**Cell strainer for 50 mL tubes, 20 µm**

**Who needs it and why**
- Cell-culture and flow-cytometry labs need single cells without clumps.
- The product is a small, sterile sieve that sits on an open 50 mL conical tube. The user pipettes a suspension in and it drains by gravity. It is used once and thrown away.

**Market**
- 500,000 a year in this pore size.
- A cheap consumable; cost matters a great deal.
- Users must tell it from other pore sizes at a glance.

**What it must do**
- Pass particles up to 20 µm through at least 350 mm² of filter.
- Hold at least 8 mL.
- Let the tube's air out as liquid comes in.
- Survive a 10 N push from a pestle on the filter.
- Go on and off the tube with less than 5 N.
- Stack two high, coarse over fine. The pair stays together when lifted by the upper one and comes apart by hand with less than 10 N.
- Be handled in gloves without touching any surface that enters the tube.

**What it must fit**
- Tubes of all common makes: bore 27 to 28 mm, rim 29.3 mm outside, thread 31 to 33 mm over its crests.
- Wells of 6-well plates, from 34.8 mm across and 17 mm deep, hanging clear of the floor.
- A flat dish, where it stands with the filter at least 1 mm off the floor.
- A pack pocket of 50 × 40 × 25 mm.

**Limits**
- Mass under 4 g, since all of it becomes waste.
- Use at 2 to 40 °C with water, buffers and ethanol.
- Gamma sterilised in its own pack.
- Nothing that could leach into the sample, so no adhesives.

**Design reasoning**

**What the brief comes down to**

The liquid is a light load. A 20 mm head is about 200 Pa, which on 430 mm² of filter is under 0.1 N. The pestle's 10 N sizes the filter's edge. The neighbours size nearly everything else: the part must go inside a 27 mm bore, outside a 33 mm thread and inside a 34.8 mm well.

Heights below are from the underside of the cup's rim.

**Design decisions**

1. **A closed cup that hangs in the tube, with a flat filter at its bottom.**
   - A shallow cup standing on the tube's rim would release its drops level with the rim, beside the escaping air. A basket with filter windows in its sides would wet the tube's wall near the mouth and need side-moving tooling.
   - The closed wall sends all the liquid out about 14 mm below the rim.

2. **Part of the volume goes above the deck.**
   - The bore is 23.3 mm across at the filter, about 430 mm² of free cloth. At that width 8 mL needs nearly 19 mm of depth, too much for a 17 mm well even without feet below.
   - The deck that carries the cup therefore sits at 15 mm, and 1.5 mm feet bring the depth under it to 16.5 mm.
   - The cup holds about 6.9 mL up to the deck's top face. A collar up to 20 mm raises that to 9.0 mL.

3. **Four ribs centre the cup and keep an air path.**
   - The cup is 25.5 mm outside at the bottom. Four ribs at 90° make it 26.6 mm at the tube's rim, so they clear a 27 mm bore by 0.2 mm a side.
   - Between the ribs a ring 0.62 mm wide stays open when the cup is centred. If the cup is pushed aside, the ring narrows there and widens opposite.
   - The ribs run on below the cup as the feet, with a 0.5 mm lead-in at their ends.

4. **Four pads stop it on the tube's rim.**
   - A flat deck would close the air path, so pads 0.6 mm high stand at the heads of the ribs and air crosses the rim between them.
   - They span the whole channel between cup and skirt, so every rim in the range lands on them.
   - Take a centred push of 10 N. A 28 mm bore leaves a rim 0.65 mm wide. Each pad tip is 0.59 mm wide, so the pressure is 2.5 N / (0.59 × 0.65 mm²), about 6.5 MPa. Polypropylene carries that. A push at the filter's edge can put 10 × 11.65 / 14.3, about 8 N, on one pad, or 21 MPa, which may mark it and has to be tested. Midway between pads, a push more than 14.3 × cos 45°, about 10 mm, off the axis tips the strainer until its ribs meet the bore.

5. **A thin skirt gives the fingers a place away from the cup.**
   - A handle alone would do for lifting. For unstacking, a pull at the handle's centre acts 19 mm off the axis and would cock the joint. A skirt can be held on both sides.
   - Between a 33 mm thread and a 34.8 mm well there is 0.9 mm a side for clearance, wall and draft. The skirt takes 0.05 mm clearance at its top and a wall of 0.68 mm there, thinning to 0.45 mm at its edge. That leaves 0.17 mm a side in the smallest well. Grip ribs only 0.15 mm high would use up nearly all of it, so the skirt is smooth.

6. **One wide opening in the skirt lets the air out.**
   - On a 33 mm thread the skirt leaves as little as 0.05 mm, which is no vent.
   - An opening of 102° at the lower edge, a little more with its rounded corners, narrows upward and sits opposite the handle. It is open at the bottom, so the tool needs no slide.

7. **One long handle and two short ears.**
   - The handle reaches 8.5 mm past the skirt. The ears, 125° to each side of it, reach 3.5 mm. Together they carry the strainer on the edge of a well.
   - Three full handles at these angles would be about 44 mm wide, over the pocket's 40 mm.

8. **Stacking by a light squeeze on the ribs.**
   - Strainers that only rest on each other come apart when lifted. A full ring of contact would hold but would seal the lower stage.
   - The collar's seat is 0.1 mm tighter in radius than the ribs, over 3 mm of height. Air leaves through the 0.3 mm between ribs.
   - A 45° shoulder stops the feet 16 mm above the lower filter and drains into the cup.
   - I estimate 5.6 N on each rib. At a friction of 0.3 that is 4 × 5.6 × 0.3 = 6.7 N to pull apart.

9. **Woven cloth, moulded in.**
   - Pores of 20 µm can't be moulded at this cost, but polyamide 66 monofilament cloth is woven to that opening. It is 0.06 mm thick and about 14% open.
   - Welding discs on afterwards would add a station. Moulding the frame over the disc makes the joint in the same shot, without glue.
   - Polypropylene doesn't bond to polyamide, so the joint relies on resin that soaks through the weave. It leaves a 0.05 mm skin beneath the edge, which isn't counted on as a lip.
   - Spread round the edge, 10 N is 0.14 N/mm. If the cloth sags to about 9° there, the pull is 0.14 / sin 9°, about 0.9 N/mm.
   - The buried band is 1.0 mm wide, or 0.9 mm at its narrowest if the disc lies against the recess's wall. At 14% open and 18 MPa in shear it bears 0.9 × 0.14 × 18 = 2.3 N/mm.

10. **Medical polypropylene for the frame.** It stands water and ethanol, fills thin walls and gives under the stacking squeeze. The grade must be stabilised for gamma. Pigment marks the pore size, red for this one, so one tool serves every colour.

**Making 500,000 a year**

- **Frame:** injection moulded in a two-plate tool that parts under the deck.
  - Cup and deck are 1.1 mm thick and the collar about 1.3 mm. Draft is 0.5° on the main walls.
  - The steel between cup and skirt is about 3.7 mm thick.
  - The gate is on the deck's edge above the skirt's opening, away from the sample. Resin runs round the 1.1 mm deck first, then only 13.3 mm down the thin skirt.
- **Filter:** discs 25.3 mm across, punched from a roll on a steel-rule die. A plain circle needs no orientation in the mould.
- **Bought:** cloth on the roll, resin, pigment and the sterile pack.

**From disc to sterile pack**

1. Punch the disc.
2. Lay it in the mould's cup recess, whose wall centres it.
3. Close the tool. A narrow land on the plug clamps the cloth and keeps resin off the open area.
4. Inject, cool, and eject by pushing on the frame only.
5. Inspect for holes, wrinkles and flash.
6. Seal in the pack and irradiate.

**Check against the brief**

| Target | Verdict |
|---|---|
| 20 µm, 350 mm² of filter | Met: 20 µm cloth, about 430 mm² |
| 8 mL | Met: 9.0 mL to the brim. In a stack the lower one has about 7.7 mL below the upper filter. Its brim is 2.4 mm above that filter, so 430 mm² × 2.4 mm, about 1.0 mL more, can stand in the upper cup before any spills: 8.7 mL |
| Air escapes | Path open by size; to be tested with liquid on the rim |
| 10 N on the filter | To be tested on first shots; a push close to the edge is the worst case. The even spread in point 9 doesn't cover it, so its pull must be worked out before release; above 2.3 N/mm the cup needs a real lip under the cloth |
| On and off under 5 N | To be tested on tubes; at nominal sizes nothing is squeezed |
| Stack holds, parts under 10 N | Estimated 6.7 N; to be tested, also whether wet gloves can part a stack by the smooth skirt |
| Gloved handling | Met by the handle and ears, and by the skirt's closed sides; a finger in the skirt's opening or under its edge can touch the cup, so the pack must show where to hold it |
| Tube range | Bore met: 0.2 mm a side. Thread not shown: the 0.05 mm a side is there only at nominal size, see the weak spots |
| 34.8 mm well, 17 mm deep | Depth met with 0.5 mm to spare. Width met at nominal sizes: the smooth skirt leaves (34.8 − 34.46) / 2 = 0.17 mm a side in the smallest well |
| Filter 1 mm off a dish | Met: 1.5 mm |
| Pocket 50 × 40 × 25 mm | Met: 42.9 × 35.8 × 21.5 mm |
| Under 4 g | Met: about 3.1 cm³ at 0.9 g/cm³, 3 g |
| 2 to 40 °C, water, buffers, ethanol | Liquids met by choice of materials; toughness at 2 °C after gamma to be tested |
| Gamma | To be tested on the chosen grade |
| Nothing leaches, no adhesive | No adhesive: met. Leaching: to be tested |
| Colour told at a glance | Met: red |
| Cheap | Not costed; two pieces, one moulding shot. Cavities and cycle time for 500,000 a year, and the cost of a piece, are still to be worked out |

**Weak spots still open**

- The skirt has 0.1 mm on the diameter over a 33 mm thread. An error of 0.3% in shrinkage uses it up. The skirt must move out by 0.06 mm, which leaves 0.11 mm a side to both thread and well, and the tool must be corrected to the shrinkage measured on first shots.
- A stack resists only about 3 N sideways at the upper brim by friction, as an estimate. Beyond that the ribs cock in the seat. If trials in use go past it, the seat must be deeper.
- If the lower filter of a stack clogs, liquid overflows through the 0.3 mm air gap. The instructions must limit a stack to 8 mL at a time, poured only once the last has drained.

design.py (build123d, millimetres) builds the pieces and their assembly, and ends with product, the parts list, where each made piece names the folder of its shop programs. Its other words: bodies: what moves as one, the first standing still; joins: how the copies of a body hold; order: each copy with the way it comes from, and how far; yearly: how many are made in a year; spec: the ratings, loads, sizes and flows of such a product.

FILE: design.py
from math import atan, cos, radians, sin, tan

from build123d import *


# The frame is drawn upright: z = 0 is the underside of the cup's rim, and the handle points along +x.
DRAFT = 0.5
SLOPE = tan(radians(DRAFT))
WALL = 1.1
BLEND = 0.3
EDGE = 0.2
LEAD_IN = 0.5

# Cup: 9 mL to the collar's brim
CUP_R = 12.75
BORE_R = CUP_R - WALL
RIM_ROUND = 0.15

# Mesh: woven nylon with 20 micron openings, drawn as a plain sheet of cloth
MESH_T = 0.06
MESH_R = 12.65  # the disc nearly fills the mould's recess, so that 0.5 or more of its edge lies in the rim all round
MESH_Z = 0.05  # it lies flush in the rim's face; the resin that soaks through the weave and locks it is drawn as a skin

# Feet, which run on up the cup as ribs: they centre it in the 50 mL tube's bore of 27 to 28 and leave room for the air
FEET = 4
FOOT_ANGLE = 45
FOOT_H = 1.5
FOOT_W = 1.6
FOOT_R = 13.15  # with their draft the ribs are 26.6 across at the tube's rim
FOOT_DEPTH = 1.3
FOOT_CORNER = 0.45

# Deck with the handle and two ears, which bridge a 35 mm well of a 6-well plate
DECK_Z = 15.0
DECK_TOP = DECK_Z + WALL
HANDLE_R = 6.5
HANDLE_AT = 19.2
EAR_R = 5.2
EAR_AT = 15.5
EAR_ANGLE = 125
TAB_BLEND = 9
PAD_H = 0.6  # the 50 mL tube's rim, 29.3 across, bears on four pads, and air crosses it between them
PAD_W = 0.8
PAD_DRAFT = 10

# Skirt: passes over the 50 mL tube's thread, 31 to 33 across, and goes into a well of 34.8, so it is smooth
SKIRT_Z = 1.7
SKIRT_BORE_R = 16.55  # at the deck, where it is narrowest
SKIRT_LIP = 0.45
SKIRT_TAPER = SLOPE * (DECK_Z - SKIRT_Z)
DECK_R = SKIRT_BORE_R + SKIRT_LIP + 2 * SKIRT_TAPER
VENT_ANGLE = 51  # half of the opening at the skirt's edge
VENT_TOP_ANGLE = 20  # half of it at its top
VENT_Z = DECK_Z - PAD_H
VENT_CORNER = 2.5

# Collar: its seat grips the four ribs of a stacked strainer, and air leaves between them
TOP_Z = 20.0
COLLAR_R = 14.4
SEAT_Z = 16.5  # below it a 45 degree shoulder stops the feet and drains into the cup
STACK_GRIP = 0.1  # squeeze on each rib of the upper strainer
SEAT_R = FOOT_R - STACK_GRIP
SEAT_H = TOP_Z - LEAD_IN - SEAT_Z


def corners(sketch, *points):
    """The sketch's corners that lie nearest to these points."""
    return [sketch.vertices().sort_by_distance((*point, 0))[0] for point in points]


def skirt():
    """A thin ring with one wide vent opposite the handle."""
    with BuildPart() as part:
        with BuildSketch(Plane.XZ):
            Polygon((SKIRT_BORE_R + SKIRT_TAPER, SKIRT_Z), (DECK_R - SKIRT_TAPER, SKIRT_Z), (DECK_R, DECK_Z),
                    (SKIRT_BORE_R, DECK_Z), align=None)
        revolve(axis=Axis.Z)
        for reach in (DECK_R / 2, DECK_R + 1):  # the vent's sides are radial
            low, high = (reach * tan(radians(angle)) for angle in (VENT_ANGLE, VENT_TOP_ANGLE))
            with BuildSketch(Plane.YZ.offset(-reach)):
                Polygon((-low, SKIRT_Z), (low, SKIRT_Z), (high, VENT_Z), (-high, VENT_Z), align=None)
        loft(ruled=True, mode=Mode.SUBTRACT)
        fillet(part.edges().sort_by(SortBy.LENGTH)[:4], VENT_CORNER)
        fillet(part.faces().sort_by(Axis.Z)[0].edges().sort_by(SortBy.LENGTH)[2:], EDGE)
    return part.part


def cup():
    """The cup, still solid, with its feet and their ribs."""
    with BuildPart() as part:
        Cone(CUP_R, CUP_R + SLOPE * DECK_Z, DECK_Z, align=(Align.CENTER, Align.CENTER, Align.MIN))
        fillet(part.edges().sort_by(Axis.Z)[0], RIM_ROUND)
        with BuildSketch(Plane.XY.offset(-FOOT_H)):
            with PolarLocations(FOOT_R - FOOT_DEPTH / 2, FEET, FOOT_ANGLE):
                RectangleRounded(FOOT_DEPTH, FOOT_W, FOOT_CORNER)
        extrude(amount=FOOT_H + DECK_Z, taper=-DRAFT)
        with BuildSketch(Plane.XZ):  # lead-in on the feet
            Polygon((FOOT_R - LEAD_IN, -FOOT_H), (FOOT_R + LEAD_IN, -FOOT_H), (FOOT_R + LEAD_IN, 2 * LEAD_IN - FOOT_H), align=None)
        revolve(axis=Axis.Z, mode=Mode.SUBTRACT)
        fillet(part.edges().filter_by_position(Axis.Z, -FOOT_H, EDGE - FOOT_H + LEAD_IN), EDGE)
        fillet([edge for edge in part.edges() if edge.is_interior and edge.length > DECK_Z / 2], BLEND)
    return part.part


def make_frame():
    with BuildPart() as frame:
        # Deck, handle and ears
        with BuildSketch(Plane.XY.offset(DECK_Z)) as deck:
            Circle(DECK_R)
            with Locations((HANDLE_AT, 0)):
                Circle(HANDLE_R)
            with PolarLocations(EAR_AT, 2, -EAR_ANGLE, 2 * EAR_ANGLE, endpoint=True):
                Circle(EAR_R)
            fillet([v for v in deck.vertices() if abs(Vector(v).length - DECK_R) < 0.01], TAB_BLEND)
        extrude(amount=WALL)
        fillet(frame.edges().group_by(Axis.Z)[-1], BLEND)

        # Skirt and cup, blended into the roof of the channel between them
        add([skirt(), cup()])
        roof = frame.faces().filter_by(Plane.XY).sort_by_distance((SKIRT_BORE_R - 1, 0, DECK_Z))[0]
        fillet(roof.edges(), EDGE)

        # Pads for the tube's rim
        with BuildSketch(Plane.XY.offset(DECK_Z)):
            with PolarLocations((CUP_R + SKIRT_BORE_R) / 2, FEET, FOOT_ANGLE):
                Rectangle(SKIRT_BORE_R - CUP_R + BLEND, PAD_W)
        extrude(amount=-PAD_H, taper=PAD_DRAFT)

        # Collar
        root, brim = (COLLAR_R, DECK_TOP), (COLLAR_R - SLOPE * (TOP_Z - DECK_TOP), TOP_Z)
        with BuildSketch(Plane.XZ) as collar:
            Polygon((0, DECK_Z), (CUP_R, DECK_Z), (SKIRT_BORE_R, DECK_TOP), root, brim, (0, TOP_Z), align=None)
            fillet(corners(collar, root, brim), BLEND)
        revolve(axis=Axis.Z)

        # Bore, shoulder, stacking seat and its lead-in
        bore_r, mouth_r = BORE_R + SLOPE * DECK_Z, SEAT_R + SLOPE * SEAT_H
        shoulder, seat, mouth = (bore_r, SEAT_Z - SEAT_R + bore_r), (SEAT_R, SEAT_Z), (mouth_r, SEAT_Z + SEAT_H)
        with BuildSketch(Plane.XZ) as bore:
            Polygon((0, -FOOT_H), (BORE_R, -FOOT_H), (BORE_R, MESH_Z + MESH_T), shoulder, seat, mouth,
                    (mouth_r + LEAD_IN, TOP_Z), (0, TOP_Z), align=None)
            fillet(corners(bore, shoulder), WALL)
            fillet(corners(bore, seat, mouth), EDGE)
        revolve(axis=Axis.Z, mode=Mode.SUBTRACT)
        fillet(frame.faces().sort_by(Axis.Z)[-1].inner_wires()[0].edges(), BLEND)

        # Room of the mesh, which is moulded in
        with Locations((0, 0, MESH_Z)):
            add(make_mesh(), mode=Mode.SUBTRACT)
    return frame.part


def make_mesh():
    with BuildPart() as mesh:
        with BuildSketch():
            Circle(MESH_R)
        extrude(amount=MESH_T)
    return mesh.part


ROLL = 11
LEAN = atan((DECK_R - CUP_R) / VENT_Z)
LIFT = (CUP_R - RIM_ROUND) * cos(LEAN) + RIM_ROUND * (1 - sin(LEAN))
AXIS = Vector(0, cos(LEAN), sin(LEAN))
POSE = Plane((0, 0, LIFT), x_dir=(0, -sin(LEAN), cos(LEAN)), z_dir=AXIS).location * Rot(0, 0, -ROLL)


def posed(x, y, z):
    return list((POSE * Pos(x, y, z)).position)


if __name__ == "__main__":
    assembly = Compound(children=[
        POSE * make_frame(),  # Frame-1
        POSE * Pos(0, 0, MESH_Z) * make_mesh(),  # Mesh-1
    ])

WEIGHT = 0.03  # N
STACK_HOLD = 6.7  # N: each rib presses on the seat with 5.6 N, at a friction of 0.3
TUBE_TRAVEL = FOOT_H + DECK_Z - PAD_H
STACK_TRAVEL = TOP_Z - SEAT_Z + LEAD_IN - STACK_GRIP
MEETS = 2 * LEAD_IN - STACK_GRIP  # the feet's lead-in meets the collar's
SEATED = MEETS + STACK_GRIP  # from here on the ribs are squeezed in the seat
BY_HANDLE = {"grip": "Frame-1", "at": posed(HANDLE_AT + HANDLE_R / 3, 0, DECK_Z + WALL / 2), "source": "worked"}
BY_SKIRT = {"grip": "Frame-1", "at": posed(0, SKIRT_LIP / 2 - DECK_R, (SKIRT_Z + DECK_Z) / 2), "source": "worked"}

product = {
    "name": "Cell strainer, 20 micron, for a 50 mL tube",
    "yearly": 500000,
    "pieces": {
        "Frame": {"folder": "frame", "material": "PP medical", "finish": "#f0201a plastic"},
        "Mesh": {"folder": "mesh", "material": "fabric", "finish": "white fabric"},  # woven PA66 monofilament
    },
    "bodies": {"strainer": ["Frame-1", "Mesh-1"]},
    "joins": [["Frame-1", "Mesh-1", "overmould"]],
    "order": [{"put": ["Mesh-1"]}, {"put": ["Frame-1"], "from": list(AXIS), "travel": 25}],  # the frame flows round the disc in the mould, and slides over nothing
    "spec": {
        "grams": 3,
        "mates": [],
        "wetted": ["Frame-1", "Mesh-1"],
        "meets": ["water", "ethanol"],
        "range_c": [2, 40],
        "flows": [{"of": "water", "bar": 0.002, "in": posed(0, 0, DECK_Z), "out": posed(0, 0, -FOOT_H / 2)}],  # about 1 mL/s, through pores that are not drawn
        "loads": [{"on": "Mesh-1", "newtons": 10, "way": list(-AXIS), "at": posed(0, 0, MESH_Z + MESH_T)}],
        "acts": [
            {"act": "lift", "mate": "blister", "from": 0, "to": 25, **BY_HANDLE, "hold": "blister", "by": ["weight"],
             "curve": [[0, WEIGHT], [25, WEIGHT]]},
            {"act": "seat on tube", "mate": "tube 50", "from": 0, "to": TUBE_TRAVEL, **BY_HANDLE, "hold": "tube 50",
             "by": ["weight", "pads landing on the tube's rim"],
             "curve": [[0, -WEIGHT], [TUBE_TRAVEL - 0.1, -WEIGHT], [TUBE_TRAVEL, 1]]},
            {"act": "stack", "mate": "cell strainer", "from": 0, "to": STACK_TRAVEL, **BY_SKIRT, "hold": "lower strainer",
             "by": ["four ribs squeezed in the lower collar's seat"],
             "curve": [[0, -WEIGHT], [MEETS, -WEIGHT], [SEATED, 4], [SEATED + EDGE, 2.5], [STACK_TRAVEL, STACK_HOLD]]},
            {"act": "unstack", "mate": "cell strainer", "from": STACK_TRAVEL, "to": 0, **BY_SKIRT, "hold": "lower strainer",
             "by": ["four ribs squeezed in the lower collar's seat"],
             "curve": [[STACK_TRAVEL, STACK_HOLD], [SEATED + EDGE, 2.2], [MEETS, WEIGHT], [0, WEIGHT]]},
            {"act": "lift off tube", "mate": "tube 50", "from": TUBE_TRAVEL, "to": 0, **BY_HANDLE, "hold": "tube 50",
             "by": ["weight", "liquid film on the tube's rim"],
             "curve": [[TUBE_TRAVEL, 0.06], [TUBE_TRAVEL - 1, WEIGHT], [0, WEIGHT]]},
        ],
    },
}
